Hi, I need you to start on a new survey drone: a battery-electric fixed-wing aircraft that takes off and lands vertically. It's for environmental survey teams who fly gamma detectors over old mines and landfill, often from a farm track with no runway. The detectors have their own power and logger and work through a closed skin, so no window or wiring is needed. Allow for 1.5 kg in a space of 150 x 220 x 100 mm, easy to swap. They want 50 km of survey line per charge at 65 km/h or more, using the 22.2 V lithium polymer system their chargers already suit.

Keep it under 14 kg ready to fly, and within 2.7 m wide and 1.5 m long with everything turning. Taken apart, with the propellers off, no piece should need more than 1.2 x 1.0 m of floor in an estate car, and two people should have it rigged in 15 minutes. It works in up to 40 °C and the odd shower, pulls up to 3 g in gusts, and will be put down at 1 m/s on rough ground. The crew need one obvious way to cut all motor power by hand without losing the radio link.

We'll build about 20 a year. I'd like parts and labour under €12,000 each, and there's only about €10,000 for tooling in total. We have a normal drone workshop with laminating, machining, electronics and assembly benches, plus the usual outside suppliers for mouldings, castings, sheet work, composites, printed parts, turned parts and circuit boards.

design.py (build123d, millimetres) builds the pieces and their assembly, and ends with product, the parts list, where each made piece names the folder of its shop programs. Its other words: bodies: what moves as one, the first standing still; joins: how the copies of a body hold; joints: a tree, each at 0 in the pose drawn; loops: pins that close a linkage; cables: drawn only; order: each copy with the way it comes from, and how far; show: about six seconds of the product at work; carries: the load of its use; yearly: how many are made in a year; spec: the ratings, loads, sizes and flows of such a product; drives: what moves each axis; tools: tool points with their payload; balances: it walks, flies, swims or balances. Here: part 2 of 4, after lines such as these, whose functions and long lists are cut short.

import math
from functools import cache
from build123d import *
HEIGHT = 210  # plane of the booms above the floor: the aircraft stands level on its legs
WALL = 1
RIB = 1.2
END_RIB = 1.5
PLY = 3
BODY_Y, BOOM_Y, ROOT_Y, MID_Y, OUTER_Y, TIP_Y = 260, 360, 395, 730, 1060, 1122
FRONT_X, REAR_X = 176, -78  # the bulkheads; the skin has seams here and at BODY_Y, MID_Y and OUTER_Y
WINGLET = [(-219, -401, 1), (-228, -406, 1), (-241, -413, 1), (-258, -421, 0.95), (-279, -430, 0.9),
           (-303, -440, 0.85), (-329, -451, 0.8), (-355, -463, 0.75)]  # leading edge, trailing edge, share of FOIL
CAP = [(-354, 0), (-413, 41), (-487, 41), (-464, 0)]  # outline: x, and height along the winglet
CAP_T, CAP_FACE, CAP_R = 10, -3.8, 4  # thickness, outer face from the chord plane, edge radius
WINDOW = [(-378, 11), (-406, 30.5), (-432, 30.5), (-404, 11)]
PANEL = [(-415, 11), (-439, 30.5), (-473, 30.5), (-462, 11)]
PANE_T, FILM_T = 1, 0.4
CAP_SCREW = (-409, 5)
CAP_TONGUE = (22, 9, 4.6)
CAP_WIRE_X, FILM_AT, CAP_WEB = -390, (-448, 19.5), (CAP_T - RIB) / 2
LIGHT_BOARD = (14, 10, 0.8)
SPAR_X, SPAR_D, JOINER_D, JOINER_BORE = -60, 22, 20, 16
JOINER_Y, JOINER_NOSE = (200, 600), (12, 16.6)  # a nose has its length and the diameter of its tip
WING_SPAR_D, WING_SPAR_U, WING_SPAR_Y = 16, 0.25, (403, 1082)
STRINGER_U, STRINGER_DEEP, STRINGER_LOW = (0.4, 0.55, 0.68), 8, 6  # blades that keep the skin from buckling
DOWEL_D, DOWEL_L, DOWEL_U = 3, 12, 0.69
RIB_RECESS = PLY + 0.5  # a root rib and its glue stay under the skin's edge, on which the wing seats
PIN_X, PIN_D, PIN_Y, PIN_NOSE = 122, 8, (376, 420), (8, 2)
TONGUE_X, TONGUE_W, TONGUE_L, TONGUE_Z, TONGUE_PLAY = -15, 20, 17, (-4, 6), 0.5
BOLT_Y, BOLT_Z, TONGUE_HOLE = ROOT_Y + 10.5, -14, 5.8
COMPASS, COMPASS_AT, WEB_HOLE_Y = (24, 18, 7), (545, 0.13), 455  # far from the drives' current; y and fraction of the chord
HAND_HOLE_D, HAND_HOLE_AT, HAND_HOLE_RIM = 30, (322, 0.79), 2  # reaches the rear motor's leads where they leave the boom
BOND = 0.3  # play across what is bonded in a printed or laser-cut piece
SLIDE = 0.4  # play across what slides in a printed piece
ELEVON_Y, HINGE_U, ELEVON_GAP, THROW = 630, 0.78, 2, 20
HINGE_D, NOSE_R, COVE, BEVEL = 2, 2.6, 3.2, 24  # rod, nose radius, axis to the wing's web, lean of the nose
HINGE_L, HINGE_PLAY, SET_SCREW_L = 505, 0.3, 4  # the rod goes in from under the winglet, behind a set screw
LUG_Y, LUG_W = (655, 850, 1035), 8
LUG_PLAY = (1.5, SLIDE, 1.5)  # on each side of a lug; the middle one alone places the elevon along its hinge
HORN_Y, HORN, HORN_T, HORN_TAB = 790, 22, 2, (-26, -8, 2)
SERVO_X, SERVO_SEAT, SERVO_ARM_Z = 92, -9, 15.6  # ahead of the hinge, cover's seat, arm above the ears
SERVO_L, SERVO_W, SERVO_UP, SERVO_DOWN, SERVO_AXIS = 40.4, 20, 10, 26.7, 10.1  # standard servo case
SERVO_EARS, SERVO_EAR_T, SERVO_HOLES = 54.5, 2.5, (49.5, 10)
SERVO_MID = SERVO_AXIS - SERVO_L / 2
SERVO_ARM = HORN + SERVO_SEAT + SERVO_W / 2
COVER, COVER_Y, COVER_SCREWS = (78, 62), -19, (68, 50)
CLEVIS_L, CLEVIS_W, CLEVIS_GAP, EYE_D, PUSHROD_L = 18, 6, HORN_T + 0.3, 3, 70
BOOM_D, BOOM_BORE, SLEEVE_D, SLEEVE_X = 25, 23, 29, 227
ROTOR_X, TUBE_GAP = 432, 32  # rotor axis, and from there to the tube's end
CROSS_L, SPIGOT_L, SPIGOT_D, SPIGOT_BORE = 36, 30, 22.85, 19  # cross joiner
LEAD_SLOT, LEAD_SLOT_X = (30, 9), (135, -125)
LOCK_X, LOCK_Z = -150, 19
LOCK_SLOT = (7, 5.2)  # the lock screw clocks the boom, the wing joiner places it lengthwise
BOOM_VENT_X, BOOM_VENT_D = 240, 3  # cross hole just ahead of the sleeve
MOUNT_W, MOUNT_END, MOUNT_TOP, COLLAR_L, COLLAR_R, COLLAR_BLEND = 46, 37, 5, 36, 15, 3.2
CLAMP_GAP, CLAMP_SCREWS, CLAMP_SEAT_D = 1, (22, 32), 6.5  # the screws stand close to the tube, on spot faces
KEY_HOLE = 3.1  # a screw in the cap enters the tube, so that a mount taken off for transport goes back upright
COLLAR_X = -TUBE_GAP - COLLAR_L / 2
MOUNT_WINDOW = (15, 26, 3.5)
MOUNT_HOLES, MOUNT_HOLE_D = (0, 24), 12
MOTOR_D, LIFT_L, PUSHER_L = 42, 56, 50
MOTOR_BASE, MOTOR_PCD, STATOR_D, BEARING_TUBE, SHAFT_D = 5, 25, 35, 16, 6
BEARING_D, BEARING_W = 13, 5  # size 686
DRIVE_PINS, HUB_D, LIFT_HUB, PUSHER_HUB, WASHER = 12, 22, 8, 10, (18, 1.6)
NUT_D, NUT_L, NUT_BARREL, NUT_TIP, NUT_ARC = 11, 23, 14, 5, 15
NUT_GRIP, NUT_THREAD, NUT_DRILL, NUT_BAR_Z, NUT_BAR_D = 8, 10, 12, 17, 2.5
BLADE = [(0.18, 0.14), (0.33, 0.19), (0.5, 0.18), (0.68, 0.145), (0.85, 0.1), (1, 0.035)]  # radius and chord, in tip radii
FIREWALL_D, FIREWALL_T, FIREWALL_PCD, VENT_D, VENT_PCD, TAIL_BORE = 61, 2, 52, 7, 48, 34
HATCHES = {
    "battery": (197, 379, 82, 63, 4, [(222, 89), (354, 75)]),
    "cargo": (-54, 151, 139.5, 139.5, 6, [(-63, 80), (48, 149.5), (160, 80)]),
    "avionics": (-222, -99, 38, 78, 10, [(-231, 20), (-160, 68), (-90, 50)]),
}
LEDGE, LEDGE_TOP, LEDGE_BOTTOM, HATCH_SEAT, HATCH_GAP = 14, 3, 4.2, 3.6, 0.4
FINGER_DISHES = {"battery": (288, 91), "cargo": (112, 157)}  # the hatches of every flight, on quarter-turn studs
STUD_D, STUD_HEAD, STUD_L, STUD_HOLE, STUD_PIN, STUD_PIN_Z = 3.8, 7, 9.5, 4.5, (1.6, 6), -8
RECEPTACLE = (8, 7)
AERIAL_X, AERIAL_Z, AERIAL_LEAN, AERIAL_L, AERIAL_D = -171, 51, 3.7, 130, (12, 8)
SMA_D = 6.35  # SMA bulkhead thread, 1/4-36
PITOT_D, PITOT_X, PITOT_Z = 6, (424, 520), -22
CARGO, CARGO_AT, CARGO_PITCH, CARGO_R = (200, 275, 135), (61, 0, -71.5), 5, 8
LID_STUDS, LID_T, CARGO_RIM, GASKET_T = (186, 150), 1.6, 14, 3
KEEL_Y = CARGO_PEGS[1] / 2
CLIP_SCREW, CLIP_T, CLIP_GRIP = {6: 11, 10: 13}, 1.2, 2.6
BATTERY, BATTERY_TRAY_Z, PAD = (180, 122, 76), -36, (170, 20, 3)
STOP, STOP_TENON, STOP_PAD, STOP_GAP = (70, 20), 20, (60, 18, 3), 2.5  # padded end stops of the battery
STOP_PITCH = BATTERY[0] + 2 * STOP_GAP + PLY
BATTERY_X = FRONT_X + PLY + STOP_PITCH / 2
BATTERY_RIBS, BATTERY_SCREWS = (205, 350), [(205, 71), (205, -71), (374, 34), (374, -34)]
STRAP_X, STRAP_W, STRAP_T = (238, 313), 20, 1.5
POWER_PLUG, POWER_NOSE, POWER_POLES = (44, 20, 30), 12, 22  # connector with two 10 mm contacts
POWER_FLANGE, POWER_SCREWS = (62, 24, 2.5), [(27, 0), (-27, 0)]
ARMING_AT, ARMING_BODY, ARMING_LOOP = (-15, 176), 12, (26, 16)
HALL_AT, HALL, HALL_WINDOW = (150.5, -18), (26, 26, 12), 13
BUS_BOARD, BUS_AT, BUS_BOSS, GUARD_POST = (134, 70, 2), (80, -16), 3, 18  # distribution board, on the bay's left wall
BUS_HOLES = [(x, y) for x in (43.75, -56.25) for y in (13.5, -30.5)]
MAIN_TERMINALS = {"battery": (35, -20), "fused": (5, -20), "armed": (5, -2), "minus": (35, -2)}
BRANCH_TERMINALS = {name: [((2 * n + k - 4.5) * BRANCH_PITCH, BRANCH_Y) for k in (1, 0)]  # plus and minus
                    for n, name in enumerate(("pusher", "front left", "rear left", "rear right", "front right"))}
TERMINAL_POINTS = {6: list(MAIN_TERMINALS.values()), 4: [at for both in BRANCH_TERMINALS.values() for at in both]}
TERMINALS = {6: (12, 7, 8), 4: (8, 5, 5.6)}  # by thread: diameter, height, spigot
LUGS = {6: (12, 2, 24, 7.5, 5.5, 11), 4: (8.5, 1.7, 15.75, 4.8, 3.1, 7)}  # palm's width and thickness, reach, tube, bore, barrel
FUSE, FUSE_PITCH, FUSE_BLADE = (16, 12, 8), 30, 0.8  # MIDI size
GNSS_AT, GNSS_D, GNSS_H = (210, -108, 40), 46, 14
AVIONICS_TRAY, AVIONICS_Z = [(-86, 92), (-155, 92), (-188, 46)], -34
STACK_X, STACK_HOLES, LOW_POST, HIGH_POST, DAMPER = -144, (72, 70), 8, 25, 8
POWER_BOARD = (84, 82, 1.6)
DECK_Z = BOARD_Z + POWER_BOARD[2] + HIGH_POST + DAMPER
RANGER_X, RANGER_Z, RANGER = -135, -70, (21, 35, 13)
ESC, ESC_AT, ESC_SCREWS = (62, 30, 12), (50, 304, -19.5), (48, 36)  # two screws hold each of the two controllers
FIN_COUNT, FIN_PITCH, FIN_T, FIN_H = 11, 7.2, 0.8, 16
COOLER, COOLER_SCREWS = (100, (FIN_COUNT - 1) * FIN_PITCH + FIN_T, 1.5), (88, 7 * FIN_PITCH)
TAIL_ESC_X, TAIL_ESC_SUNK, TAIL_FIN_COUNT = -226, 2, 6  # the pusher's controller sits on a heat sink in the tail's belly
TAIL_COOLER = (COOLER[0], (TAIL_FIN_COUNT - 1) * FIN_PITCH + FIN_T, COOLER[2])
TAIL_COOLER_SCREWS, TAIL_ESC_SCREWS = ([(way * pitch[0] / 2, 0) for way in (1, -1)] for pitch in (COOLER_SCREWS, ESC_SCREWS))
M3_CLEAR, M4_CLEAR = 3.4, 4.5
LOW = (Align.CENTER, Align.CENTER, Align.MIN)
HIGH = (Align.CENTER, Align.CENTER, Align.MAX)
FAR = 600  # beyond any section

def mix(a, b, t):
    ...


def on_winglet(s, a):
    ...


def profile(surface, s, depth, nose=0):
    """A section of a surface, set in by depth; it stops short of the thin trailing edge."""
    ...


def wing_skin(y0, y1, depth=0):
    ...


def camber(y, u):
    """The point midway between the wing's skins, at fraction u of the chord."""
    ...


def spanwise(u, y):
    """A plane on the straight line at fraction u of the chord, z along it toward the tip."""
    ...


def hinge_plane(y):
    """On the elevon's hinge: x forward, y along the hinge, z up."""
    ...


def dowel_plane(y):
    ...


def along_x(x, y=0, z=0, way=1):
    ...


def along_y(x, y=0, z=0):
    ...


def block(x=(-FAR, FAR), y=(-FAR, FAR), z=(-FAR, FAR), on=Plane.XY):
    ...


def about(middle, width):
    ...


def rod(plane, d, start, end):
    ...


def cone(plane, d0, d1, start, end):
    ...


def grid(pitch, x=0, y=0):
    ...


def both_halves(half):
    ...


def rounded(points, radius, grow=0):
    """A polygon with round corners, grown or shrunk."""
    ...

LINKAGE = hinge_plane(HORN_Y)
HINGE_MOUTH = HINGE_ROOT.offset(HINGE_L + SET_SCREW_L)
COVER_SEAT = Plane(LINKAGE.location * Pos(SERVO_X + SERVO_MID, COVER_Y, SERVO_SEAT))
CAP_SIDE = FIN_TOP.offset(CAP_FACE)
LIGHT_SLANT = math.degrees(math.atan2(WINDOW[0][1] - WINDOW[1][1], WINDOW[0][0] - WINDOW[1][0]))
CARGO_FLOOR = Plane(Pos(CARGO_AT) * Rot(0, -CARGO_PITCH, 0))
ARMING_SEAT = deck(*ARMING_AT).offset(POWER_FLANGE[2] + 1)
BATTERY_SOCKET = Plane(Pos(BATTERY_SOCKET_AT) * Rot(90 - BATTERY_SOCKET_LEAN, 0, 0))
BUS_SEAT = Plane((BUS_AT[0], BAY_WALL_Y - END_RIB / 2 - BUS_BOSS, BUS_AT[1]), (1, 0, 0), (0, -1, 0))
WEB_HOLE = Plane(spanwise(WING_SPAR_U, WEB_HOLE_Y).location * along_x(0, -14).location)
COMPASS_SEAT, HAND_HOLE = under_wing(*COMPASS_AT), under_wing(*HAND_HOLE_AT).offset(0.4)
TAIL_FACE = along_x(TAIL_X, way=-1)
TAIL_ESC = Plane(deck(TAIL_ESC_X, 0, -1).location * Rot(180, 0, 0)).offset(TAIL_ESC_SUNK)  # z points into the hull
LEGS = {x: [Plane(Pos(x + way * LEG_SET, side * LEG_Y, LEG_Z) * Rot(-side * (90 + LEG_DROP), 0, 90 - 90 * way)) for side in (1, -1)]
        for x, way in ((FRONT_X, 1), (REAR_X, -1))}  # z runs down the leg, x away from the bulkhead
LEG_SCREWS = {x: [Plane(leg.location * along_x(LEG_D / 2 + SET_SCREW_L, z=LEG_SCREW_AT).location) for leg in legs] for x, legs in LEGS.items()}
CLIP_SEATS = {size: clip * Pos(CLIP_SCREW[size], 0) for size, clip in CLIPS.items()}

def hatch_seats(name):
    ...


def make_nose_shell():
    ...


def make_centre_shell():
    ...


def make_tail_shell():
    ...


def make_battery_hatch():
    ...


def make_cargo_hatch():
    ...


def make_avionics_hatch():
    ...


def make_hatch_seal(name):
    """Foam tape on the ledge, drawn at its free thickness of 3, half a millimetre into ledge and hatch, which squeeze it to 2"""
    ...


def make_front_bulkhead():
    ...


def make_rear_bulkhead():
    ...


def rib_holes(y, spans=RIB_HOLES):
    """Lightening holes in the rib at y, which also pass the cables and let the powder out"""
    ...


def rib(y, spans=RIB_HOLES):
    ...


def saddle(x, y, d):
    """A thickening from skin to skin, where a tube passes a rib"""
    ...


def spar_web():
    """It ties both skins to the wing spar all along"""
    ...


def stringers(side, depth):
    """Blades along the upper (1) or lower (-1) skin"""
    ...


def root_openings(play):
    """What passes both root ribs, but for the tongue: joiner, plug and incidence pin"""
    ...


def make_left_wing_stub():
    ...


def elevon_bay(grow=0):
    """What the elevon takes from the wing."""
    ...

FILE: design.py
def wing_panel(y0, y1, room_y, inside):
    """A length of the outer wing: skin, rear web, hinge lugs, spar holes, and what stands inside."""
    joints = [y for y in (y0, y1) if y != ROOT_Y]
    with BuildPart() as room:
        add(wing_skin(*room_y, WALL))
        add(elevon_bay(RIB), mode=Mode.SUBTRACT)
        add(inside, mode=Mode.SUBTRACT)
        for y in joints:
            add(saddle(camber(y, WING_SPAR_U).X, y, WING_SPAR_D), mode=Mode.SUBTRACT)
            add(rod(dowel_plane(y), 2 * DOWEL_D, -7, 7), mode=Mode.SUBTRACT)
    with BuildPart() as panel:
        add(wing_skin(y0, y1))
        add(elevon_bay(), mode=Mode.SUBTRACT)
        add(room.part, mode=Mode.SUBTRACT)
        for y in joints:
            add([rib_holes(y), rod(dowel_plane(y), DOWEL_D + BOND, -8, 8)], mode=Mode.SUBTRACT)
        add(rod(spanwise(WING_SPAR_U, WING_SPAR_Y[0]), WING_SPAR_D + BOND, 0, 2 * FAR), mode=Mode.SUBTRACT)
        with BuildSketch(*[spanwise(HINGE_U, y) for y in LUG_Y if y0 < y < y1]):
            Circle(NOSE_R)
            Rectangle(COVE + RIB / 2, 2 * NOSE_R, align=(Align.MIN, Align.CENTER))
            Circle((HINGE_D + HINGE_PLAY) / 2, mode=Mode.SUBTRACT)
        extrude(amount=LUG_W / 2, both=True)
    return panel.part


@cache
def make_left_inner_panel():
    face, bolt = ROOT_Y + RIB_RECESS, Plane((TONGUE_X, BOLT_Y, 0))
    low, high = TONGUE_Z[0] - TONGUE_PLAY, TONGUE_Z[1] + TONGUE_PLAY
    with BuildPart() as inside:
        add([spar_web(), *stringers(1, STRINGER_DEEP), *stringers(-1, STRINGER_LOW)])
        add(block(y=(face, MID_Y)), mode=Mode.INTERSECT)
        add(rod(WEB_HOLE, 8, -WALL, WALL), mode=Mode.SUBTRACT)
        add(block(y=(face, face + END_RIB)))
        for y, spans in ((500, [(0.05, 0.19), (0.31, 0.43), (0.56, 0.78)]), (595, [(0.05, 0.19), (0.29, 0.33), (0.45, 0.72)])):
            add(rib(y, spans))
            add([saddle(camber(y, WING_SPAR_U).X, y, WING_SPAR_D), saddle(SPAR_X, y, JOINER_D)])
        add(saddle(SPAR_X, face + 3.5, JOINER_D))
        add(rod(spanwise(WING_SPAR_U, face), WING_SPAR_D + 5, -8, 25) & block(y=(face, MID_Y)))
        add(rod(along_y(PIN_X), PIN_D + 5, face, PIN_Y[1] + 2))
        add(block(x=about(TONGUE_X, TONGUE_W + 5), y=(face, ROOT_Y + TONGUE_L + 3), z=(low - 2.5, high + 2.5)))
        add(rod(bolt, 13, -40, 0))
        with Locations(COMPASS_SEAT.offset(1)):
            Box(*(side + 3 for side in COMPASS), align=HIGH)
    with BuildPart() as panel:
        add(wing_panel(ROOT_Y, MID_Y, (ROOT_Y - 1, MID_Y - END_RIB), inside.part))
        add(rod(along_y(SPAR_X), JOINER_D + BOND, ROOT_Y, JOINER_Y[1]), mode=Mode.SUBTRACT)
        extrude(Plane.XZ.offset(-ROOT_Y) * root_openings(BOND), ROOT_Y - PIN_Y[1], mode=Mode.SUBTRACT)
        add(block(x=about(TONGUE_X, TONGUE_W + 2 * TONGUE_PLAY), y=(ROOT_Y, ROOT_Y + TONGUE_L + 1), z=(low, high)), mode=Mode.SUBTRACT)
        add(rod(bolt, 6, -40, high + 1) + rod(bolt, 10.5, -40, BOLT_Z), mode=Mode.SUBTRACT)
        with Locations(COMPASS_SEAT):  # pocket of the compass, and the way of its lead
            Box(COMPASS[0] + 2 * BOND, COMPASS[1] + 2 * BOND, 2 * COMPASS[2], mode=Mode.SUBTRACT)
            Hole(4, COMPASS[2] + 3)
    return panel.part


@cache
def make_left_outer_panel():
    with BuildPart() as inside:
        add(stringers(1, STRINGER_LOW))
        with Locations(COVER_SEAT):  # room for the servo
            Box(SERVO_EARS + 6, COVER[1], SERVO_W + 1, align=LOW, mode=Mode.SUBTRACT)
        add(spar_web())
        for y in (865, 965):
            add(rib(y))
            add(saddle(camber(y, WING_SPAR_U).X, y, WING_SPAR_D))
        with Locations(COVER_SEAT.offset(END_RIB)):  # frame of the servo bay
            Box(COVER[0] + 4, COVER[1] + 4, 20, align=HIGH)
            with Locations(*grid(COVER_SCREWS)):
                Cylinder(4, 5, align=LOW)
    with BuildPart() as panel:
        add(wing_panel(MID_Y, OUTER_Y, (MID_Y + END_RIB, OUTER_Y - END_RIB), inside.part))
        with BuildSketch(COVER_SEAT):
            RectangleRounded(COVER[0] + 0.8, COVER[1] + 0.8, 5.4)
        extrude(amount=-10, mode=Mode.SUBTRACT)
        with BuildSketch(COVER_SEAT):
            RectangleRounded(SERVO_EARS + 4, COVER[1] - 6, 2)
        extrude(amount=END_RIB + 1, mode=Mode.SUBTRACT)
        with Locations(COVER_SEAT), Locations(*grid(COVER_SCREWS)):
            Hole(2, 7)
    return panel.part


@cache
def make_left_winglet():
    top = len(WINGLET) - 1
    spar, screw = spanwise(WING_SPAR_U, WING_SPAR_Y[1]), Plane(CAP_SIDE.location * Pos(CAP_SCREW))
    wire_way = Plane(CAP_SIDE.location * Pos(CAP_WIRE_X, 0, CAP_T / 2) * Rot(-90, 0, 0))
    guide = block(x=about(0, 8), y=about(0, 16), z=(-70, 50), on=HINGE_MOUTH)
    guide -= block(y=about(0, 5), z=(-40, -30), on=HINGE_MOUTH)  # lets the powder out from behind it
    with BuildPart() as room:
        add(wing_skin(OUTER_Y + END_RIB, TIP_Y - RIB, WALL))
        add(guide, mode=Mode.SUBTRACT)
        add(block(x=about(0, WING_SPAR_D + 4), z=(-40, 2), on=spar), mode=Mode.SUBTRACT)
        add(rod(dowel_plane(OUTER_Y), 2 * DOWEL_D, -7, 7), mode=Mode.SUBTRACT)
    with BuildPart() as winglet:
        add(wing_skin(OUTER_Y, TIP_Y))
        add(Solid.make_loft([profile(on_winglet, s, 0) for s in range(top + 1)]))
        add(room.part, mode=Mode.SUBTRACT)
        add(Solid.make_loft([profile(on_winglet, min(s, top - 0.12), WALL, nose=0.25) for s in range(top + 1)]) - guide, mode=Mode.SUBTRACT)
        for d, start in ((HINGE_D + 2 * SLIDE, -70), (4, -SET_SCREW_L - 1), (4.4, 0)):  # way of the hinge rod and its insert
            add(rod(HINGE_MOUTH, d, start, 60), mode=Mode.SUBTRACT)
        add([rib_holes(OUTER_Y), rib_holes(TIP_Y - PLY)], mode=Mode.SUBTRACT)
        add([rod(spar, WING_SPAR_D + BOND, -40, 3), rod(dowel_plane(OUTER_Y), DOWEL_D + BOND, -8, 8)], mode=Mode.SUBTRACT)
        add(block(x=about(CAP_SCREW[0], CAP_TONGUE[0]), y=(-1, CAP_TONGUE[1]), z=about(CAP_T / 2, CAP_TONGUE[2]), on=CAP_SIDE))
        add([rod(screw, 1.7, 0, CAP_T), rod(wire_way, 5, -4, 1)], mode=Mode.SUBTRACT)
    return winglet.part


def make_tip_cap():
    """The same on both winglets: z runs up the winglet, y through it."""
    faces = (Plane.XZ.offset(CAP_T / 2), Plane.XZ.offset(-CAP_T / 2))
    with BuildPart() as cap:
        with BuildSketch(Plane.XZ) as outline:
            Polygon(mix(CAP[1], CAP[0], 1.3), CAP[1], CAP[2], mix(CAP[2], CAP[3], 1.3), align=None)
            fillet(outline.vertices().group_by(Axis.Y)[-1], CAP_R + 0.5)
        extrude(amount=CAP_T / 2, both=True)
        fillet(cap.edges().filter_by(Plane.XZ).filter_by(lambda e: e.center().Z > 0), CAP_R)
        split(bisect_by=Plane.XY)
        for face in faces:
            extrude(face * rounded(WINDOW, 1.5), PANE_T, both=True, mode=Mode.SUBTRACT)
            extrude(face * rounded(PANEL, 1.5), PANE_T, both=True, mode=Mode.SUBTRACT)
        for opening in (WINDOW, PANEL):
            extrude(Plane.XZ * rounded(opening, 1.5, -1), CAP_T, both=True, mode=Mode.SUBTRACT)
        with BuildSketch(Plane.XZ):  # a web for the film aerial and a bar for the light board
            add(rounded(PANEL, 1.5))
            with Locations(mix(WINDOW[0], WINDOW[2], 0.5)):
                Rectangle(6, 18, rotation=LIGHT_SLANT)
        extrude(amount=RIB / 2, both=True)
        add(rod(Plane((CAP_WIRE_X, 0, 0)), 5.5, 0, WINDOW[0][1] + 2), mode=Mode.SUBTRACT)  # cable ways
        add(block(x=(PANEL[1][0], WINDOW[3][0] - 6), y=about(0, 5.6), z=about(FILM_AT[1] - 3, 3)), mode=Mode.SUBTRACT)
        with Locations((CAP_SCREW[0], 0, 0)):
            Box(CAP_TONGUE[0] + 0.5, CAP_TONGUE[2] + BOND, CAP_TONGUE[1] + 0.5, align=LOW, mode=Mode.SUBTRACT)
        with Locations(*[Plane((CAP_SCREW[0], side * CAP_T / 2, CAP_SCREW[1]), z_dir=(0, side, 0)) for side in (1, -1)]):
            CounterBoreHole(1.2, 2.4, 1.5, CAP_T / 2)
    return cap.part


def pane(outline):
    with BuildPart() as sheet:
        extrude(Plane.XZ * rounded(outline, 1.5, -BOND), PANE_T / 2, both=True)
    return sheet.part


def make_tip_window():
    return pane(WINDOW)


def make_aerial_pane():
    return pane(PANEL)


def elevon_nose(inset):
    """The bevelled nose and all that lies behind it."""
    radius, lean = NOSE_R - inset, math.radians(BEVEL)
    touch = (radius * math.cos(lean), radius * math.sin(lean))
    corner = (touch[0] - 20 * math.sin(lean), touch[1] + 20 * math.cos(lean))
    with BuildPart() as nose:
        with BuildSketch(spanwise(HINGE_U, HORN_Y)):
            with BuildLine():
                flanks = Polyline(*both_halves([touch, corner, (-100, corner[1])]))
                ThreePointArc(flanks @ 1, (radius, 0), flanks @ 0)
            make_face()
        extrude(amount=FAR, both=True)
    return nose.part


@cache
def make_left_elevon():
    y0, y1 = ELEVON_Y + ELEVON_GAP, OUTER_Y - ELEVON_GAP
    with BuildPart() as room:
        add(wing_skin(y0 + RIB, y1 - RIB, WALL))
        add(elevon_nose(WALL), mode=Mode.INTERSECT)
        add([block(x=(-COVE - 3, 5), y=about(0, LUG_W + 14), on=hinge_plane(y)) for y in LUG_Y], mode=Mode.SUBTRACT)
        add(block(x=(HORN_TAB[0] - 3, HORN_TAB[1] + 3), y=about(0, HORN_T + 6), on=LINKAGE), mode=Mode.SUBTRACT)
    with BuildPart() as elevon:
        add(wing_skin(y0, y1))
        add(elevon_nose(0), mode=Mode.INTERSECT)
        add(room.part, mode=Mode.SUBTRACT)
        add([block(x=(-COVE - 1, 5), y=about(0, LUG_W + 2 * play), on=hinge_plane(y)) for y, play in zip(LUG_Y, LUG_PLAY)],
            mode=Mode.SUBTRACT)
        add(rod(spanwise(HINGE_U, HORN_Y), HINGE_D + HINGE_PLAY, -FAR, FAR), mode=Mode.SUBTRACT)
        add(block(x=(HORN_TAB[0] - BOND, HORN_TAB[1] + BOND), y=about(0, HORN_T + BOND), z=(-HORN, HORN_TAB[2]), on=LINKAGE),
            mode=Mode.SUBTRACT)
        add([rib_holes(y, [(0.81, 0.88)]) for y in (y0, y1)], mode=Mode.SUBTRACT)
    return elevon.part


def make_horn():
    rear, front, top = HORN_TAB
    with BuildPart() as horn:
        with BuildSketch(Plane.XZ) as outline:
            Polygon((front, top), (rear, top), (rear, -6), (-2, -HORN - 4.5), (4, -HORN - 4.5), (4, -HORN + 3), (front, -8), align=None)
            fillet(outline.vertices().filter_by(lambda v: v.Y < 0), 2.5)
            with Locations((0, -HORN)):
                Circle(EYE_D / 2, mode=Mode.SUBTRACT)
        extrude(amount=HORN_T / 2, both=True)
    return horn.part


@cache
def make_left_servo_cover():
    ears = -SERVO_ARM_Z - COVER_Y
    with BuildPart() as cover:
        with BuildSketch(COVER_SEAT):
            RectangleRounded(*COVER, 5)
            with Locations((-SERVO_MID, -COVER_Y)):
                SlotOverall(26, 5, mode=Mode.SUBTRACT)
        extrude(amount=-10)
        add(wing_skin(MID_Y, OUTER_Y), mode=Mode.INTERSECT)
        with Locations(COVER_SEAT), Locations(*grid(COVER_SCREWS)):
            Hole(M3_CLEAR / 2, 10)
            with Locations((0, 0, -RIB)):
                Cylinder(3.2, 10, align=HIGH, mode=Mode.SUBTRACT)
        for side in (1, -1):  # a post under each of the servo's ears
            add(block(x=sorted((side * (SERVO_L / 2 + SLIDE), side * (SERVO_EARS / 2 + 1))), y=(ears - 9, ears), z=(0, SERVO_W - 1), on=COVER_SEAT))
        with Locations(COVER_SEAT.location * Pos(0, ears, SERVO_W / 2) * Rot(-90, 0, 0)), Locations(*grid(SERVO_HOLES)):
            Hole(1.15, 10)
    return cover.part


def right_hand(left):
    with BuildPart() as piece:
        add(left.mirror(Plane.XZ), clean=False)
    return piece.part


def make_right_wing_stub():
    return right_hand(make_left_wing_stub())


def make_right_inner_panel():
    return right_hand(make_left_inner_panel())


def make_right_outer_panel():
    return right_hand(make_left_outer_panel())


def make_right_winglet():
    return right_hand(make_left_winglet())


def make_right_elevon():
    return right_hand(make_left_elevon())


def make_right_servo_cover():
    return right_hand(make_left_servo_cover())


def finned_plate(size, fins, holes):
    with BuildPart() as plate:
        Box(*size, align=LOW)
        with Locations(*holes):
            Hole(M3_CLEAR / 2)
        with Locations((0, 0, size[2])), GridLocations(0, FIN_PITCH, 1, fins):
            Box(size[0], FIN_T, FIN_H, align=LOW)
    return plate.part


def make_cooling_plate():
    """Heat sink of two lift controllers; its fins stand in the open air under the wing stub"""
    return finned_plate(COOLER, FIN_COUNT, grid(COOLER_SCREWS) + grid(ESC_SCREWS))


def make_tail_cooling_plate():
    """Heat sink of the pusher's controller; its fins stand in the open air under the tail"""
    return finned_plate(TAIL_COOLER, TAIL_FIN_COUNT, TAIL_COOLER_SCREWS + TAIL_ESC_SCREWS)


# ================================================================ Booms and motor mounts
def make_cross_joiner():
    """Joins the front and rear tubes of a boom; the wing joiner runs through it"""
    with BuildPart() as joiner:
        Cylinder(SPIGOT_D / 2, CROSS_L + 2 * SPIGOT_L)
        chamfer(joiner.edges().filter_by(GeomType.CIRCLE), 0.8)
        Cylinder(BOOM_D / 2, CROSS_L)
        with Locations((0, 0, CROSS_L / 2 + SPIGOT_L), (0, 0, -CROSS_L / 2 - SPIGOT_L)):
            Hole(SPIGOT_BORE / 2, SPIGOT_L)
        Cylinder(JOINER_D / 2, 2 * BOOM_D, rotation=(90, 0, 0), mode=Mode.SUBTRACT)
    return joiner.part


def half_collar():
    """Half of the clamp round the boom, with an ear to each side."""
    with BuildPart() as collar:
        with BuildSketch(Plane.YZ.offset(-TUBE_GAP)) as outline:
            Circle(COLLAR_R)
            Rectangle(MOUNT_W, 2 * MOUNT_TOP)
            split(bisect_by=Plane.XZ.offset(-CLAMP_GAP / 2), keep=Keep.BOTTOM)
            fillet(outline.vertices().filter_by(lambda v: abs(v.X) < COLLAR_R and abs(v.Y - MOUNT_TOP) < 0.01), COLLAR_BLEND)
        extrude(amount=-COLLAR_L)
    return collar.part


def make_motor_mount():
    with BuildPart() as mount:
        with BuildSketch(Plane.XY.offset(CLAMP_GAP / 2)):
            with Locations((MOUNT_END - MOUNT_W / 2, 0)):
                Circle(MOUNT_W / 2)
                Rectangle(MOUNT_END - MOUNT_W / 2 + TUBE_GAP, MOUNT_W, align=(Align.MAX, Align.CENTER))
            with Locations((MOUNT_WINDOW[0] / 2 - TUBE_GAP, 0)):  # the motor leads come up here
                RectangleRounded(*MOUNT_WINDOW, mode=Mode.SUBTRACT)
        extrude(amount=MOUNT_TOP - CLAMP_GAP / 2)
        add(half_collar())
        add(rod(along_x(MOUNT_WINDOW[2] - TUBE_GAP, way=-1), BOOM_D, 0, 2 * COLLAR_L), mode=Mode.SUBTRACT)
        with Locations(*[(x, 0) for x in MOUNT_HOLES]):
            Hole(MOUNT_HOLE_D / 2)
        with PolarLocations(MOTOR_PCD / 2, 4, 45):  # motor base, four M3 on a 25 circle
            Hole(M3_CLEAR / 2)
        with Locations((0, 0, COLLAR_R)), Locations(*grid(CLAMP_SCREWS, COLLAR_X)):
            CounterBoreHole(M3_CLEAR / 2, CLAMP_SEAT_D / 2, COLLAR_R - MOUNT_TOP)
    return mount.part


def make_mount_cap():
    with BuildPart() as cap:
        add(half_collar())
        add(rod(along_x(0, way=-1), BOOM_D, 0, 3 * COLLAR_L), mode=Mode.SUBTRACT)
        with Locations(*grid(CLAMP_SCREWS, COLLAR_X), (COLLAR_X, 0)):
            Hole(1.5)  # M3
    return cap.part


def make_spinner_nut():
    with BuildPart() as nut:
        with BuildSketch(Plane.XZ):
            with BuildLine():
                Polyline((NUT_TIP / 2, NUT_L), (0, NUT_L), (0, 0), (NUT_D / 2, 0), (NUT_D / 2, NUT_BARREL))
                RadiusArc((NUT_D / 2, NUT_BARREL), (NUT_TIP / 2, NUT_L), -NUT_ARC)
            make_face()
        revolve()
        Hole(SHAFT_D / 2, NUT_THREAD)  # M6
        Hole((SHAFT_D - 1) / 2, NUT_DRILL)
        add(rod(along_y(0, 0, NUT_BAR_Z), NUT_BAR_D, -NUT_D, NUT_D), mode=Mode.SUBTRACT)  # for a tommy bar
    return nut.part


# ================================================================ Circuit boards
def drilled_plate(size, holes, d):
    with BuildPart() as plate:
        with BuildSketch():
            RectangleRounded(*size[:2], 4)
            with Locations(*holes):
                Circle(d / 2, mode=Mode.SUBTRACT)
        extrude(amount=size[2])
    return plate.part


def make_power_board():
    return drilled_plate(POWER_BOARD, grid(STACK_HOLES), 3.2)


def terminal_hole(d):
    return TERMINALS[d][2] + 0.2


def make_distribution_board():
    with BuildPart() as board:
        add(drilled_plate(BUS_BOARD, BUS_HOLES, 3.2))
        for d, points in TERMINAL_POINTS.items():
            with Locations(*points):
                Hole(terminal_hole(d) / 2)
    return board.part


def make_terminal_guard():
    return drilled_plate((*BUS_BOARD[:2], PANE_T), BUS_HOLES, M3_CLEAR)


def make_light_board():
    with BuildPart() as board:
        with BuildSketch():
            RectangleRounded(*LIGHT_BOARD[:2], 1.5)
        extrude(amount=LIGHT_BOARD[2])
    return board.part


# ================================================================ Bought: tubes, motors, propellers
def make_tube(d, bore, length):
    with BuildPart() as tube:
        Cylinder(d / 2, length, align=LOW)
        chamfer(tube.edges().filter_by(GeomType.CIRCLE), 0.3)
        if bore:
            Hole(bore / 2)
    return tube.part


def make_nosed_tube(d, bore, length, nose):
    """Ground to a taper at z = 0, by which it finds its hole."""
    with BuildPart() as tube:
        add(cone(Plane.XY, nose[1], d, 0, nose[0]))
        add(rod(Plane.XY, d, nose[0], length))
        chamfer(tube.edges().sort_by(Axis.Z)[-1], 0.3)
        if bore:
            Hole(bore / 2)
    return tube.part


def make_boom_tube(way):
    """The front (1) or rear (-1) tube, from the cross joiner's shoulder outward; its x points to the fuselage."""
    start = SPAR_X + way * CROSS_L / 2
    with BuildPart() as tube:
        add(make_tube(BOOM_D, BOOM_BORE, ROTOR_X - TUBE_GAP - way * start))
        with BuildSketch(Plane.YZ):
            with Locations((0, way * (LEAD_SLOT_X[way < 0] - start))):
                SlotOverall(*LEAD_SLOT, rotation=90)
        extrude(amount=BOOM_D, mode=Mode.SUBTRACT)
        add(rod(along_y(0, 0, ROTOR_X + COLLAR_X - way * start), KEY_HOLE, -BOOM_D, BOOM_D), mode=Mode.SUBTRACT)
        if way > 0:
            add(rod(along_x(0, 0, BOOM_VENT_X - start), BOOM_VENT_D, -BOOM_D, BOOM_D), mode=Mode.SUBTRACT)
        else:
            with BuildSketch(Plane.XZ), Locations((0, start - LOCK_X)):
                SlotOverall(*LOCK_SLOT, rotation=90)
            extrude(amount=BOOM_D, both=True, mode=Mode.SUBTRACT)
    return tube.part


def make_motor_base(length):
    with BuildPart() as base:
        with BuildSketch():
            Circle(MOTOR_D / 2)
            with PolarLocations(MOTOR_PCD / 2 + 1, 4):
                Circle(3.5, mode=Mode.SUBTRACT)
            with PolarLocations(MOTOR_PCD / 2, 4, 45):
                Circle(1.5, mode=Mode.SUBTRACT)
        extrude(amount=MOTOR_BASE)
        Cylinder(BEARING_TUBE / 2, length - 6, align=LOW)
        Hole(BEARING_D / 2 - 1)
        with Locations((0, 0, 0), (0, 0, length - 6)):
            Hole(BEARING_D / 2, BEARING_W)
    return base.part


def make_motor_bearing():
    with BuildPart() as bearing:
        add(make_tube(BEARING_D, SHAFT_D + 0.04, BEARING_W))
        with BuildSketch(Plane.XY, Plane.XY.offset(BEARING_W)):  # shields
            Circle(BEARING_D / 2 - 1)
            Circle(SHAFT_D / 2 + 1, mode=Mode.SUBTRACT)
        extrude(amount=0.3, both=True, mode=Mode.SUBTRACT)
    return bearing.part


def make_motor_stator(length):
    with BuildPart() as stator:
        with Locations((0, 0, length / 2)):
            Cylinder(STATOR_D / 2, length - 26)  # laminations
            Cylinder(STATOR_D / 2 - 1.5, length - 16)  # twelve coils
            with PolarLocations(STATOR_D / 2 - 3, 12):
                Box(8, 1.5, length, mode=Mode.SUBTRACT)
        Hole(BEARING_TUBE / 2)
    return stator.part


def make_motor_bell(length, hub):
    with BuildPart() as bell:
        with Locations((0, 0, MOTOR_BASE + 1)):
            Cylinder(MOTOR_D / 2, length - MOTOR_BASE - 3, align=LOW)
            chamfer(bell.edges().sort_by(Axis.Z)[-1], 2.5)
            Hole(MOTOR_D / 2 - 1.3, length - MOTOR_BASE - 6)
        with Locations((0, 0, length / 2)), PolarLocations(STATOR_D / 2 + 1.4, 14):
            Box(2.2, 6, length - 26)  # magnets
        with Locations((0, 0, length)):
            with PolarLocations(HUB_D / 2 + 3.7, 6):
                Hole(2.8, 6)  # cooling holes
            Cylinder(HUB_D / 2, 3, align=HIGH)
            Cylinder(SHAFT_D / 2 + 1, 5.95, align=HIGH)  # shoulder on the upper bearing
            with GridLocations(0, DRIVE_PINS, 1, 2):
                Cylinder(1.45, 4, align=LOW)  # pins that drive the propeller
        add(rod(Plane.XY, SHAFT_D, -2, length + hub + WASHER[1] + NUT_GRIP))
        add(rod(Plane.XY, SHAFT_D + 3, -0.8, -0.05))  # clip under the lower bearing
    return bell.part


def blade_section(radius, chord, angle, thick, hand, z):
    """An aerofoil across the blade; hand 1 turns anticlockwise about +z."""
    forward = Vector(0, hand * math.cos(angle), math.sin(angle))
    up = Vector(0, -hand * math.sin(angle), math.cos(angle))
    shape = [(-0.6, 0.08), (-0.25, 0.42), (0.1, 0.6), (0.33, 0.36), (0.4, 0), (0.33, -0.28), (0.1, -0.4), (-0.25, -0.25), (-0.6, -0.08)]
    points = [Vector(radius, 0, z) + forward * (u * chord) + up * (v * thick) for u, v in shape]
    return Wire([Edge.make_spline(points, parameters=list(range(len(points)))), Edge.make_line(points[-1], points[0])])


def make_propeller(radius, pitch, hub, hand):
    """Two blades along x that thrust toward +z."""
    sections = [blade_section(5, 15, 0.1, hub - 2.5, hand, hub / 2)]
    sections += [blade_section(r * radius, c * radius, min(math.atan(pitch / (math.tau * r * radius)), pitch / radius / 2), 5.6 - 4.5 * r, hand, hub / 2 + 1.5)
                 for r, c in BLADE]
    with BuildPart() as propeller:
        Cylinder(HUB_D / 2, hub, align=LOW)
        with PolarLocations(0, 2):
            add(Solid.make_loft(sections))
        Hole(SHAFT_D / 2 + 0.05)
        with GridLocations(0, DRIVE_PINS, 1, 2):  # standard hub: two 3 mm holes, 12 apart
            Hole(1.5)
    return propeller.part


# ================================================================ Bought: servo and linkage
def make_servo_case():
    with BuildPart() as case:
        with BuildSketch(Plane.XY.offset(-SERVO_DOWN)), Locations((SERVO_MID, 0)):
            RectangleRounded(SERVO_L, SERVO_W, 1)
        extrude(amount=SERVO_DOWN + SERVO_UP)
        with BuildSketch(), Locations((SERVO_MID, 0)):
            RectangleRounded(SERVO_EARS, SERVO_W - 1, 1.5)
            with Locations(*grid(SERVO_HOLES)):
                Circle(1.6, mode=Mode.SUBTRACT)  # brass eyelets
        extrude(amount=SERVO_EAR_T)
        with BuildSketch(Plane.XY.offset(SERVO_UP)):  # bearing collar and gear cover
            Circle(6.5)
            with Locations((-8, 0)):
                Circle(5)
        extrude(amount=1.6)
        with Locations((0, 0, SERVO_UP)):
            Hole(3, 6)
    return case.part


def make_servo_output():
    with BuildPart() as output:
        add(rod(Plane.XY, 5.9, SERVO_UP - 5.9, SERVO_ARM_Z + 2.5))  # 25-tooth spline, with the arm's screw
        add(rod(Plane.XY, 9, SERVO_UP + 1.8, SERVO_ARM_Z))
        with BuildSketch(Plane.XY.offset(SERVO_ARM_Z)):
            Circle(4.5)
            Polygon(*both_halves([(SERVO_ARM, 3), (0, 4.5)]), align=None)
            with Locations((SERVO_ARM, 0)):
                Circle(3)
                Circle(EYE_D / 2, mode=Mode.SUBTRACT)
        extrude(amount=HORN_T / 2, both=True)
    return output.part


def make_clevis():
    with BuildPart() as clevis:
        with BuildSketch():
            Circle(CLEVIS_W / 2)
            Rectangle(CLEVIS_L / 2 + 1, CLEVIS_W, align=(Align.MIN, Align.CENTER))
        extrude(amount=CLEVIS_W / 2, both=True)
        add(rod(along_x(0), CLEVIS_W - 0.4, CLEVIS_L / 2, CLEVIS_L))
        Box(CLEVIS_L - 2, 2 * CLEVIS_W, CLEVIS_GAP, mode=Mode.SUBTRACT)
        add(rod(along_x(0), 3, 0, CLEVIS_L), mode=Mode.SUBTRACT)
        Hole(HINGE_D / 2)
        Cylinder(HINGE_D / 2 + 0.05, CLEVIS_W, align=LOW, mode=Mode.SUBTRACT)
    return clevis.part


def make_pivot_sleeve():
    """The clevis screw tightens on it; the horn or the servo's arm turns on it."""
    with BuildPart() as sleeve:
        Cylinder((EYE_D - 0.06) / 2, CLEVIS_GAP)
        Hole(1.05)
    return sleeve.part

# ================================================================ Bought: electrics
AUTOPILOT, COMPUTER, RADIO, TRAFFIC, AIRSPEED = (76, 50, 18), (62, 38, 18), (50, 22, 12), (34, 19, 8), (16, 22, 10)
PLUG_GRIP, PORT_PITCH = 0.04, (14, 7)


def make_case(size, sockets=0, rows=1):
    """A boxed unit on z = 0, with rows of keyed sockets in each long side"""
    with BuildPart() as case:
        with BuildSketch():
            RectangleRounded(*size[:2], 3)
        extrude(amount=size[2])
        chamfer(case.edges().group_by(Axis.Z)[-1], 1)
        if sockets:
            heights = [size[2] / 2 + (k - (rows - 1) / 2) * PORT_PITCH[1] for k in range(rows)]
            with Locations(*[(0, 0, z) for z in heights]), GridLocations(PORT_PITCH[0], size[1], sockets, 2):
                Box(10, 6, 4, mode=Mode.SUBTRACT)
    return case.part


def make_speed_controller():
    with BuildPart() as unit:
        add(make_case(ESC))
        with Locations((0, 0, ESC[2])), GridLocations(0, 4, 1, 6):
            Box(ESC[0] - 16, 2, 5, mode=Mode.SUBTRACT)  # cooling fins
        with GridLocations(ESC_SCREWS[0], 0, 2, 1):
            Hole(1.5, 5.5)  # M3, in the heat spreader
    return unit.part


def make_rangefinder():
    with BuildPart() as unit:
        add(make_case(RANGER))
        with GridLocations(0, 15, 1, 2):
            Hole(5.5, 1.5)  # lenses
    return unit.part


def make_current_sensor():
    with BuildPart() as unit:
        add(make_case(HALL))
        Hole(HALL_WINDOW / 2)  # the minus lead runs through
    return unit.part


def make_main_fuse():
    with BuildPart() as fuse:
        with BuildSketch():
            SlotCenterToCenter(FUSE_PITCH, FUSE[1] - 1)
            with GridLocations(FUSE_PITCH, 0, 2, 1):
                Circle(3.2, mode=Mode.SUBTRACT)
        extrude(amount=FUSE_BLADE)
        Box(*FUSE)
    return fuse.part


def make_terminal(d):
    """A tapped bush whose spigot is soldered into the board"""
    across, height, spigot = TERMINALS[d]
    with BuildPart() as terminal:
        Cylinder(across / 2, height, align=LOW)
        Cylinder(spigot / 2, BUS_BOARD[2], align=HIGH)
        Hole(d / 2)
    return terminal.part


def make_lug(d):
    """A tube lug; its lead leaves along x"""
    width, palm, reach, tube, bore, barrel = LUGS[d]
    axis = along_x(0, z=tube / 2)
    with BuildPart() as lug:
        with BuildSketch():
            Circle(width / 2)
            Polygon(*both_halves([(reach - barrel + 1, bore / 2), (width / 2, width / 2), (0, width / 2)]), align=None)
            Circle(d / 2 + 0.2, mode=Mode.SUBTRACT)
        extrude(amount=palm)
        add(rod(axis, tube - 0.1, reach - barrel - 1, reach))
        add(rod(axis, bore, reach - barrel + 1.5, reach), mode=Mode.SUBTRACT)
    return lug.part


def make_cable_clip(size):
    """A P-clip, closed: the cable runs along y, the screw is at +x"""
    loop, bend, end = (size + CLIP_T) / 2, 1 + CLIP_T / 2, CLIP_SCREW[size] + 5
    axis, upper = loop + CLIP_T / 2, CLIP_GRIP - CLIP_T / 2
    fall = math.degrees(math.asin((axis - upper - bend) / (loop + bend)))
    knee = (loop + bend) * math.cos(math.radians(fall))
    with BuildPart() as clip:
        with BuildLine(Plane.XZ) as path:
            Line((end, CLIP_T / 2), (0, CLIP_T / 2))
            CenterArc((0, axis), loop, -90, -270 - fall)
            CenterArc((knee, upper + bend), bend, 180 - fall, 90 + fall)
            Line((knee, upper), (end, upper))
        with BuildSketch(Plane((end, 0, CLIP_T / 2), (0, 1, 0), (-1, 0, 0))):
            Rectangle(10, CLIP_T)
        sweep(path=path.line)
        with Locations((CLIP_SCREW[size], 0)):
            Hole(2.2)
    return clip.part


def make_gnss_receiver():
    with BuildPart() as unit:
        Cylinder(GNSS_D / 2, GNSS_H, align=LOW)
        fillet(unit.edges().sort_by(Axis.Z)[-1], 4)
    return unit.part


def make_battery():
    with BuildPart() as pack:
        Box(*BATTERY, align=LOW)
        fillet(pack.edges(), 4)
    return pack.part


def make_battery_strap():
    height = PLY + PAD[2] + BATTERY[2]
    with BuildPart() as strap:
        with BuildSketch(Plane.YZ) as loop:
            Rectangle(BATTERY[1], height, align=(Align.CENTER, Align.MIN))
            fillet(loop.vertices().group_by(Axis.Y)[-1], 4)
            inside = loop.sketch_local
            offset(amount=STRAP_T)
            add(inside, mode=Mode.SUBTRACT)
        extrude(amount=STRAP_W / 2, both=True)
    return strap.part


def make_socket(size, nose=6):
    """A keyed socket whose mouth lies on z = 0"""
    with BuildPart() as socket:
        Box(*size, align=HIGH)
        with BuildSketch():
            Trapezoid(size[1] - 3, size[0] - 3, 87, rotation=90)
        extrude(amount=-nose - 0.5, mode=Mode.SUBTRACT)
    return socket.part


def make_plug(size, nose=6):
    with BuildPart() as plug:
        Box(*size, align=LOW)
        with BuildSketch():
            Trapezoid(size[1] - 3 + PLUG_GRIP, size[0] - 3 + PLUG_GRIP, 87, rotation=90)
        extrude(amount=-nose)
        chamfer(plug.edges().group_by(Axis.Z)[0], 0.6)
    return plug.part


def make_power_socket():
    with BuildPart() as socket:
        with BuildSketch():
            RectangleRounded(*POWER_FLANGE[:2], 3)
            Rectangle(*POWER_PLUG[:2], mode=Mode.SUBTRACT)
            with Locations(*POWER_SCREWS):
                Circle(M3_CLEAR / 2, mode=Mode.SUBTRACT)
        extrude(amount=-POWER_FLANGE[2])
        add(make_socket(POWER_PLUG, POWER_NOSE))
    return socket.part


def make_arming_plug():
    """Its loop takes a finger, or a lanyard by which it is pulled from outside the rotors"""
    with BuildPart() as plug:
        add(make_plug((*POWER_PLUG[:2], ARMING_BODY), POWER_NOSE))
        with BuildSketch(Plane.XZ), Locations((0, ARMING_BODY + ARMING_LOOP[1] / 2)):
            SlotOverall(ARMING_LOOP[0] + 6, ARMING_LOOP[1] + 6)
            SlotOverall(*ARMING_LOOP, mode=Mode.SUBTRACT)
        extrude(amount=3, both=True)
    return plug.part


def make_aerial():
    with BuildPart() as aerial:
        Cylinder(AERIAL_D[0] / 2, 25, align=LOW)
        with Locations((0, 0, 25)):
            Cone(AERIAL_D[0] / 2 - 0.5, AERIAL_D[1] / 2, AERIAL_L - 25, align=LOW)
        fillet(aerial.edges().sort_by(Axis.Z)[-1], 3)
        Hole(SMA_D / 2, 7)
    return aerial.part


def make_sma_socket():
    with BuildPart() as socket:
        with BuildSketch():
            RegularPolygon(4.5, 6, major_radius=False)
        extrude(amount=-6)
        Cylinder(SMA_D / 2, 12, align=LOW)
    return socket.part


def make_film_aerial():
    with BuildPart() as film:
        Box(24, 13, FILM_T, align=HIGH)
    return film.part


def make_pitot():
    length = PITOT_X[1] - PITOT_X[0]
    with BuildPart() as pitot:
        Cylinder(PITOT_D / 2, length, align=LOW)
        fillet(pitot.edges().sort_by(Axis.Z)[-1], 1.8)
        Hole(0.75)
        add(rod(Plane((1.9, 0, 0)), 1, 0, length - 19), mode=Mode.SUBTRACT)  # static line and its port
        add(rod(along_x(1.9, 0, length - 20), 0.8, 0, PITOT_D), mode=Mode.SUBTRACT)
    return pitot.part


# ================================================================ Bought: fasteners and rubber
HEADS = {"ISO4762": {2: (3.8, 2, 1.5), 3: (5.5, 3, 2.5)}, "ISO7380": {3: (5.7, 1.65, 2), 4: (7.6, 2.2, 2.5), 5: (9.5, 2.75, 3), 6: (10.5, 3.3, 4)},
         "ISO10642": {3: (6.72, 1.86, 2)}, "TAPPING": {2.2: (4.2, 1.8, 1.5), 2.9: (5.5, 2.4, 2)}}  # diameter, height, key


def make_screw(kind, d, length):
    head, height, key = HEADS[kind][d]
    sunk = kind == "ISO10642"
    with BuildPart() as screw:
        Cylinder(d / 2, length, align=HIGH)
        chamfer(screw.edges().sort_by(Axis.Z)[0], 0.12 * d)
        if sunk:
            Cone(d / 2, head / 2, height, align=HIGH)
        else:
            Cylinder(head / 2, height, align=LOW)
            fillet(screw.edges().sort_by(Axis.Z)[-1], height * {"ISO4762": 0.1, "ISO7380": 0.85, "TAPPING": 0.5}[kind])
        with BuildSketch(Plane.XY.offset(0 if sunk else height)):
            RegularPolygon(key / 2, 6, major_radius=False)
        extrude(amount=-0.6 * height, mode=Mode.SUBTRACT)
    return screw.part


def make_set_screw():
    with BuildPart() as screw:
        Cylinder(1.5, SET_SCREW_L, align=HIGH)
        chamfer(screw.edges().sort_by(Axis.Z)[0], 0.35)
        with BuildSketch():
            RegularPolygon(0.75, 6, major_radius=False)
        extrude(amount=-2, mode=Mode.SUBTRACT)
    return screw.part


def make_thumb_screw():
    with BuildPart() as screw:
        with BuildSketch():
            Circle(10)
            with PolarLocations(10.2, 24):
                Circle(0.6, mode=Mode.SUBTRACT)
        extrude(amount=4)
        Cylinder(2.5, 10, align=HIGH)
    return screw.part


def make_insert(d, length):
    with BuildPart() as insert:
        Cylinder((d + 1) / 2, length, align=HIGH)
        Hole(d / 2)
    return insert.part


def make_nut(d, flats, height):
    with BuildPart() as nut:
        with BuildSketch():
            RegularPolygon(flats / 2, 6, major_radius=False)
            Circle(d / 2, mode=Mode.SUBTRACT)
        extrude(amount=height)
    return nut.part


def make_standoff(height, stud):
    with BuildPart() as post:
        with BuildSketch():
            RegularPolygon(2.75, 6, major_radius=False)
        extrude(amount=height)
        Cylinder(1.5, stud, align=HIGH)
        with Locations((0, 0, height)):
            Hole(1.5, 6.5)
    return post.part


def make_damper():
    with BuildPart() as damper:
        Cylinder(DAMPER / 2, DAMPER, align=LOW)
        Cylinder(1.5, 5, align=HIGH)
        with Locations((0, 0, DAMPER)):
            Hole(1.5, 4)
    return damper.part


def make_turn_stud():
    """A slotted quarter-turn stud, locked; the spring ring under its panel keeps it captive"""
    with BuildPart() as stud:
        Cylinder(STUD_D / 2, STUD_L, align=HIGH)
        Cone(STUD_D / 2, STUD_HEAD / 2, (STUD_HEAD - STUD_D) / 2, align=HIGH)
        Box(STUD_HEAD, 1.2, 2, mode=Mode.SUBTRACT)
        add(cone(Plane.XY.offset(-HATCH_SEAT), STUD_D, STUD_HOLE + 0.8, -1.3, -0.1))
        add(rod(along_y(0, 0, STUD_PIN_Z), STUD_PIN[0], *about(0, STUD_PIN[1])))
    return stud.part


def make_turn_receptacle():
    """Its knurl, which melts 0.3 into the boss, is left off; its sprung cam, with a detent for the stud's cross pin, is drawn flat"""
    cam = HATCH_SEAT + STUD_PIN_Z + STUD_PIN[0] / 2
    with BuildPart() as receptacle:
        Cylinder(RECEPTACLE[0] / 2, RECEPTACLE[1], align=HIGH)
        CounterBoreHole(STUD_D / 2 + 0.1, STUD_HOLE / 2 + 0.6, 1.5, -cam)
        Box(STUD_PIN[1] + SLIDE, STUD_PIN[0] + SLIDE, -cam, align=HIGH, mode=Mode.SUBTRACT)
        add(rod(Plane.XY, STUD_PIN[1] + 2 * SLIDE, 0.5 - RECEPTACLE[1], cam), mode=Mode.SUBTRACT)
    return receptacle.part


def make_hole_plug():
    with BuildPart() as plug:
        Cylinder(HAND_HOLE_D / 2 - 0.05, HAND_HOLE_RIM, align=HIGH)
        add(cone(Plane.XY, HAND_HOLE_D - 1.1, HAND_HOLE_D + 1, -10.1, -HAND_HOLE_RIM))
        Hole(HAND_HOLE_D / 2 - 1.4)
        with PolarLocations(HAND_HOLE_D / 2, 6):  # slots between the fingers
            Box(6, 2.6, HAND_HOLE_D, mode=Mode.SUBTRACT)
        Cylinder(HAND_HOLE_D / 2 + 2.5, 1.5, align=LOW)
        chamfer(plug.edges().sort_by(Axis.Z)[-1], 0.5)
    return plug.part


# ================================================================ Places
AIR = Pos(0, 0, HEIGHT)
OVER = Rot(180, 0, 0)
SIDES = ("Left", "Right")


def pair(*places):
    """Places on the left, then their twins on the right, for a piece that is symmetric about its XZ plane."""
    planes = [p if isinstance(p, Plane) else Plane(p) for p in places]
    twins = [Plane(*(Vector(v.X, -v.Y, v.Z) for v in (p.origin, p.x_dir, p.z_dir))) for p in planes]
    return [p.location for p in planes + twins]


def spread(place, points, z=0, turn=Rot()):
    return [place * Pos(x, y, z) * turn for x, y in points]


def ring(pcd, start=0):
    return [(p.position.X, p.position.Y) for p in PolarLocations(pcd / 2, 4, start)]


def raised(places, z):
    return [place * Pos(0, 0, z) for place in places]


ROTORS = {"front left": -1, "front right": 1, "rear left": 1, "rear right": -1}  # 1: anticlockwise from above
MOUNTS = [place for way in (1, -1) for place in pair(Plane((way * ROTOR_X, BOOM_Y, 0), (way, 0, 0), (0, 0, 1)))]
LIFT_MOTORS = raised(MOUNTS, MOUNT_TOP)
PUSHER = TAIL_FACE.location * Pos(0, 0, FIREWALL_T)
MOTORS = [*((place, LIFT_L, LIFT_HUB) for place in LIFT_MOTORS), (PUSHER, PUSHER_L, PUSHER_HUB)]
BEARINGS = [place * Pos(0, 0, z) for place, length, _ in MOTORS for z in (0, length - 6 - BEARING_W)]
WASHERS = [place * Pos(0, 0, length + hub) for place, length, hub in MOTORS]
PROPELLERS = {hand: [p * Pos(0, 0, LIFT_L) for p, h in zip(LIFT_MOTORS, ROTORS.values()) if h == hand] for hand in (1, -1)}
BOOM_TUBES = {way: pair(Plane((SPAR_X + way * CROSS_L / 2, BOOM_Y, 0), (0, -1, 0), (way, 0, 0))) for way in (1, -1)}
SPAR_L = 2 * BOOM_Y - BOOM_D - 2
WING_SPAR_L = round((camber(WING_SPAR_Y[1], WING_SPAR_U) - camber(WING_SPAR_Y[0], WING_SPAR_U)).length)
SERVO = LINKAGE.location * Pos(SERVO_X, -SERVO_ARM_Z, SERVO_SEAT + SERVO_W / 2) * Rot(-90, 0, 0)
HORN_EYE = LINKAGE.location * Pos(0, 0, -HORN) * Rot(-90, 0, 0)
ARM_EYE = HORN_EYE * Pos(SERVO_X, 0) * Rot(0, 0, 180)
CLEVISES = pair(HORN_EYE, ARM_EYE)
LOCK_NUTS = pair(*(eye * Pos(CLEVIS_L, 0) * Rot(0, 90, 0) for eye in (HORN_EYE, ARM_EYE)))
TIP_CAP = CAP_SIDE.location * Pos(0, 0, CAP_T / 2) * Rot(-90, 0, 0)
PANES = pair(*(TIP_CAP * Pos(0, side * (CAP_T - PANE_T) / 2) for side in (1, -1)))
FILM = CAP_SIDE.location * Pos(*FILM_AT, CAP_WEB)
STACK = spread(Pos(STACK_X, 0), grid(STACK_HOLES))
TRAY_TOP, BATTERY_Z = AVIONICS_Z + PLY, BATTERY_TRAY_Z + PLY + PAD[2]
CONTROLLERS = [*pair(*(Pos(ESC_AT) * Pos(0, side * ESC_SCREWS[1] / 2) for side in (1, -1))), TAIL_ESC.location]
LEG_ROOTS = [leg.location for legs in LEGS.values() for leg in legs]
BATTERY_STOPS = [Plane((BATTERY_X - way * (STOP_PITCH + PLY) / 2, 0, BATTERY_TRAY_Z + PLY), (0, way, 0), (way, 0, 0)).location for way in (1, -1)]
STOP_PADS = [*(stop * Pos(0, STOP[1] / 2, PLY) for stop in BATTERY_STOPS), *spread(CARGO_FLOOR.location, [(0, KEEL_Y), (0, -KEEL_Y)], CARGO[2])]
POWER_SOCKETS = {"battery socket": BATTERY_SOCKET.location, "arming socket": ARMING_SEAT.location}
BUS_TOP = BUS_SEAT.offset(BUS_BOARD[2]).location
FUSE_SEAT = BUS_TOP * Pos(*mix(MAIN_TERMINALS["battery"], MAIN_TERMINALS["fused"], 0.5), TERMINALS[6][1])
MAIN_LUGS = {name: BUS_TOP * Pos(*MAIN_TERMINALS[name], TERMINALS[6][1] + under) * Rot(0, 0, turn)
             for name, under, turn in (("battery", FUSE_BLADE, 0), ("fused", FUSE_BLADE, 180), ("armed", 0, 180), ("minus", 0, 0))}
BRANCH_LUGS = {name: spread(BUS_TOP, both, TERMINALS[4][1], Rot(0, 0, 90)) for name, both in BRANCH_TERMINALS.items()}
LUG_SEATS = {6: list(MAIN_LUGS.values()), 4: [lug for both in BRANCH_LUGS.values() for lug in both]}
WING_BOLT = Pos(TONGUE_X, BOLT_Y, BOLT_Z) * OVER
HINGE_STOPS = {f"{side} hinge": [place] for side, place in zip(SIDES, pair(HINGE_MOUTH))}
LEG_STOPS = {f"{end} legs": [screw.location for screw in screws] for end, screws in zip(("front", "rear"), LEG_SCREWS.values())}
HATCH_SEATS = {name: [seat.location for seat in hatch_seats(name)] for name in HATCHES}
STUD_SEATS = {**{name: HATCH_SEATS[name] for name in FINGER_DISHES}, "lid": spread(CARGO_FLOOR.location, grid(LID_STUDS), CARGO[2])}
COOLER_SEATS = pair(*spread(Pos(ESC_AT), grid(COOLER_SCREWS), turn=OVER))
ESC_SEATS = pair(*spread(Pos(ESC_AT), grid(ESC_SCREWS), -COOLER[2], OVER))
TAIL_COOLER_SEATS = spread(TAIL_ESC.location, TAIL_COOLER_SCREWS, turn=OVER)
COVER_SEATS = pair(*spread(COVER_SEAT.location, grid(COVER_SCREWS), turn=OVER))

FASTENERS = {  # for each kind, the places of each set; z points the way it comes from
    "Insert M3": {
        "avionics": raised(HATCH_SEATS["avionics"], -HATCH_SEAT), **HINGE_STOPS, **{name: raised(stops, SLIDE) for name, stops in LEG_STOPS.items()},
        **{name: spread(socket, POWER_SCREWS, -POWER_FLANGE[2]) for name, socket in POWER_SOCKETS.items()},
        "tray": spread(Pos(), BATTERY_SCREWS, BATTERY_TRAY_Z), "stack": raised(STACK, AVIONICS_Z),
        "firewall": spread(TAIL_FACE.location, ring(FIREWALL_PCD)), "board": spread(BUS_SEAT.location, BUS_HOLES),
        "Left cooler": COOLER_SEATS[:4], "Right cooler": COOLER_SEATS[4:], "Left cover": COVER_SEATS[:4], "Right cover": COVER_SEATS[4:],
        "tail cooler": TAIL_COOLER_SEATS},
    "Insert M4": {"clip": [CLIP_SEATS[6]]},
    "Insert M5": {f"{side} {name}": [place] for name, at in (("wing", WING_BOLT), ("boom", Pos(LOCK_X, BOOM_Y, LOCK_Z)))
                  for side, place in zip(SIDES, pair(at))},
    "Turn receptacle": {name: raised(seats, -HATCH_SEAT) for name, seats in STUD_SEATS.items()},
    "Turn stud": STUD_SEATS,
    "Countersunk screw": {"avionics": HATCH_SEATS["avionics"]},
    "Key screw": {name: [mount * OVER * Pos(COLLAR_X, 0, COLLAR_R)] for name, mount in zip(ROTORS, MOUNTS)},
    "Button screw M3x6": {
        "pusher": spread(TAIL_FACE.location, ring(MOTOR_PCD), turn=OVER), "firewall": spread(PUSHER, ring(FIREWALL_PCD)),
        "deck": raised(STACK, DECK_Z + PLY), "guard": spread(BUS_TOP, BUS_HOLES, GUARD_POST + PANE_T),
        **{name: spread(socket, POWER_SCREWS) for name, socket in POWER_SOCKETS.items()},
        "Left controllers": ESC_SEATS[:4], "Right controllers": ESC_SEATS[4:],
        "Left cooler": raised(COOLER_SEATS[:4], COOLER[2]), "Right cooler": raised(COOLER_SEATS[4:], COOLER[2]),
        "Left cover": raised(COVER_SEATS[:4], RIB), "Right cover": raised(COVER_SEATS[4:], RIB),
        "tail controller": spread(TAIL_ESC.location, TAIL_ESC_SCREWS, -TAIL_COOLER[2], OVER), "tail cooler": raised(TAIL_COOLER_SEATS, TAIL_COOLER[2])},
    "Button screw M3x8": {"tray": spread(Pos(), BATTERY_SCREWS, BATTERY_TRAY_Z + PLY),
                          **{name: spread(mount, ring(MOTOR_PCD, 45), CLAMP_GAP / 2, OVER) for name, mount in zip(ROTORS, MOUNTS)}},
    "Button screw M4x8": {"clip": raised([CLIP_SEATS[6]], CLIP_GRIP), "lugs": raised(LUG_SEATS[4], LUGS[4][1])},
    "Button screw M6x10": {"lugs": raised(LUG_SEATS[6], LUGS[6][1])},
    "Set screw": {**HINGE_STOPS, **LEG_STOPS},
    "Clevis nut": {side: [eye * OVER for eye in raised(eyes, -CLEVIS_W / 2)] for side, eyes in zip(SIDES, (CLEVISES[:2], CLEVISES[2:]))},
    "Clamp screw": {name: spread(mount, grid(CLAMP_SCREWS, COLLAR_X), MOUNT_TOP) for name, mount in zip(ROTORS, MOUNTS)},
    "Clevis screw": {"Left": raised(CLEVISES[:2], CLEVIS_W / 2), "Right": raised(CLEVISES[2:], CLEVIS_W / 2)},
    "Servo screw": {side: spread(servo, grid(SERVO_HOLES, SERVO_MID), SERVO_EAR_T) for side, servo in zip(SIDES, pair(SERVO))},
    "Tip screw": {side: [place] for side, place in zip(SIDES, pair(CAP_SIDE.location * Pos(*CAP_SCREW, 1.5) * OVER))},
    "Wing bolt": {side: [place] for side, place in zip(SIDES, pair(WING_BOLT))},
    "Boom lock screw": {side: [place] for side, place in zip(SIDES, pair(Pos(LOCK_X, BOOM_Y, LOCK_Z)))},
}


def every(kind):
    return [place for places in FASTENERS[kind].values() for place in places]


def copies(piece, places):
    return [AIR * place * piece for place in places]


if __name__ == "__main__":
    assembly = Compound(children=[
        AIR * make_centre_shell(),  # Centre shell-1
        AIR * make_nose_shell(),  # Nose shell-1
        AIR * make_tail_shell(),  # Tail shell-1
        AIR * make_battery_hatch(),  # Battery hatch-1
        AIR * make_cargo_hatch(),  # Cargo hatch-1
        AIR * make_avionics_hatch(),  # Avionics hatch-1
        AIR * make_hatch_seal("battery"),  # Battery hatch seal-1
        AIR * make_hatch_seal("cargo"),  # Cargo hatch seal-1
        AIR * make_hatch_seal("avionics"),  # Avionics hatch seal-1
        AIR * Plane.YZ.offset(FRONT_X - PLY / 2).location * make_front_bulkhead(),  # Front bulkhead-1
        AIR * Plane.YZ.offset(REAR_X - PLY / 2).location * make_rear_bulkhead(),  # Rear bulkhead-1
        AIR * along_y(SPAR_X, -SPAR_L / 2).location * make_tube(SPAR_D, JOINER_D, SPAR_L),  # Centre spar-1
        AIR * make_left_wing_stub(),  # Left wing stub-1
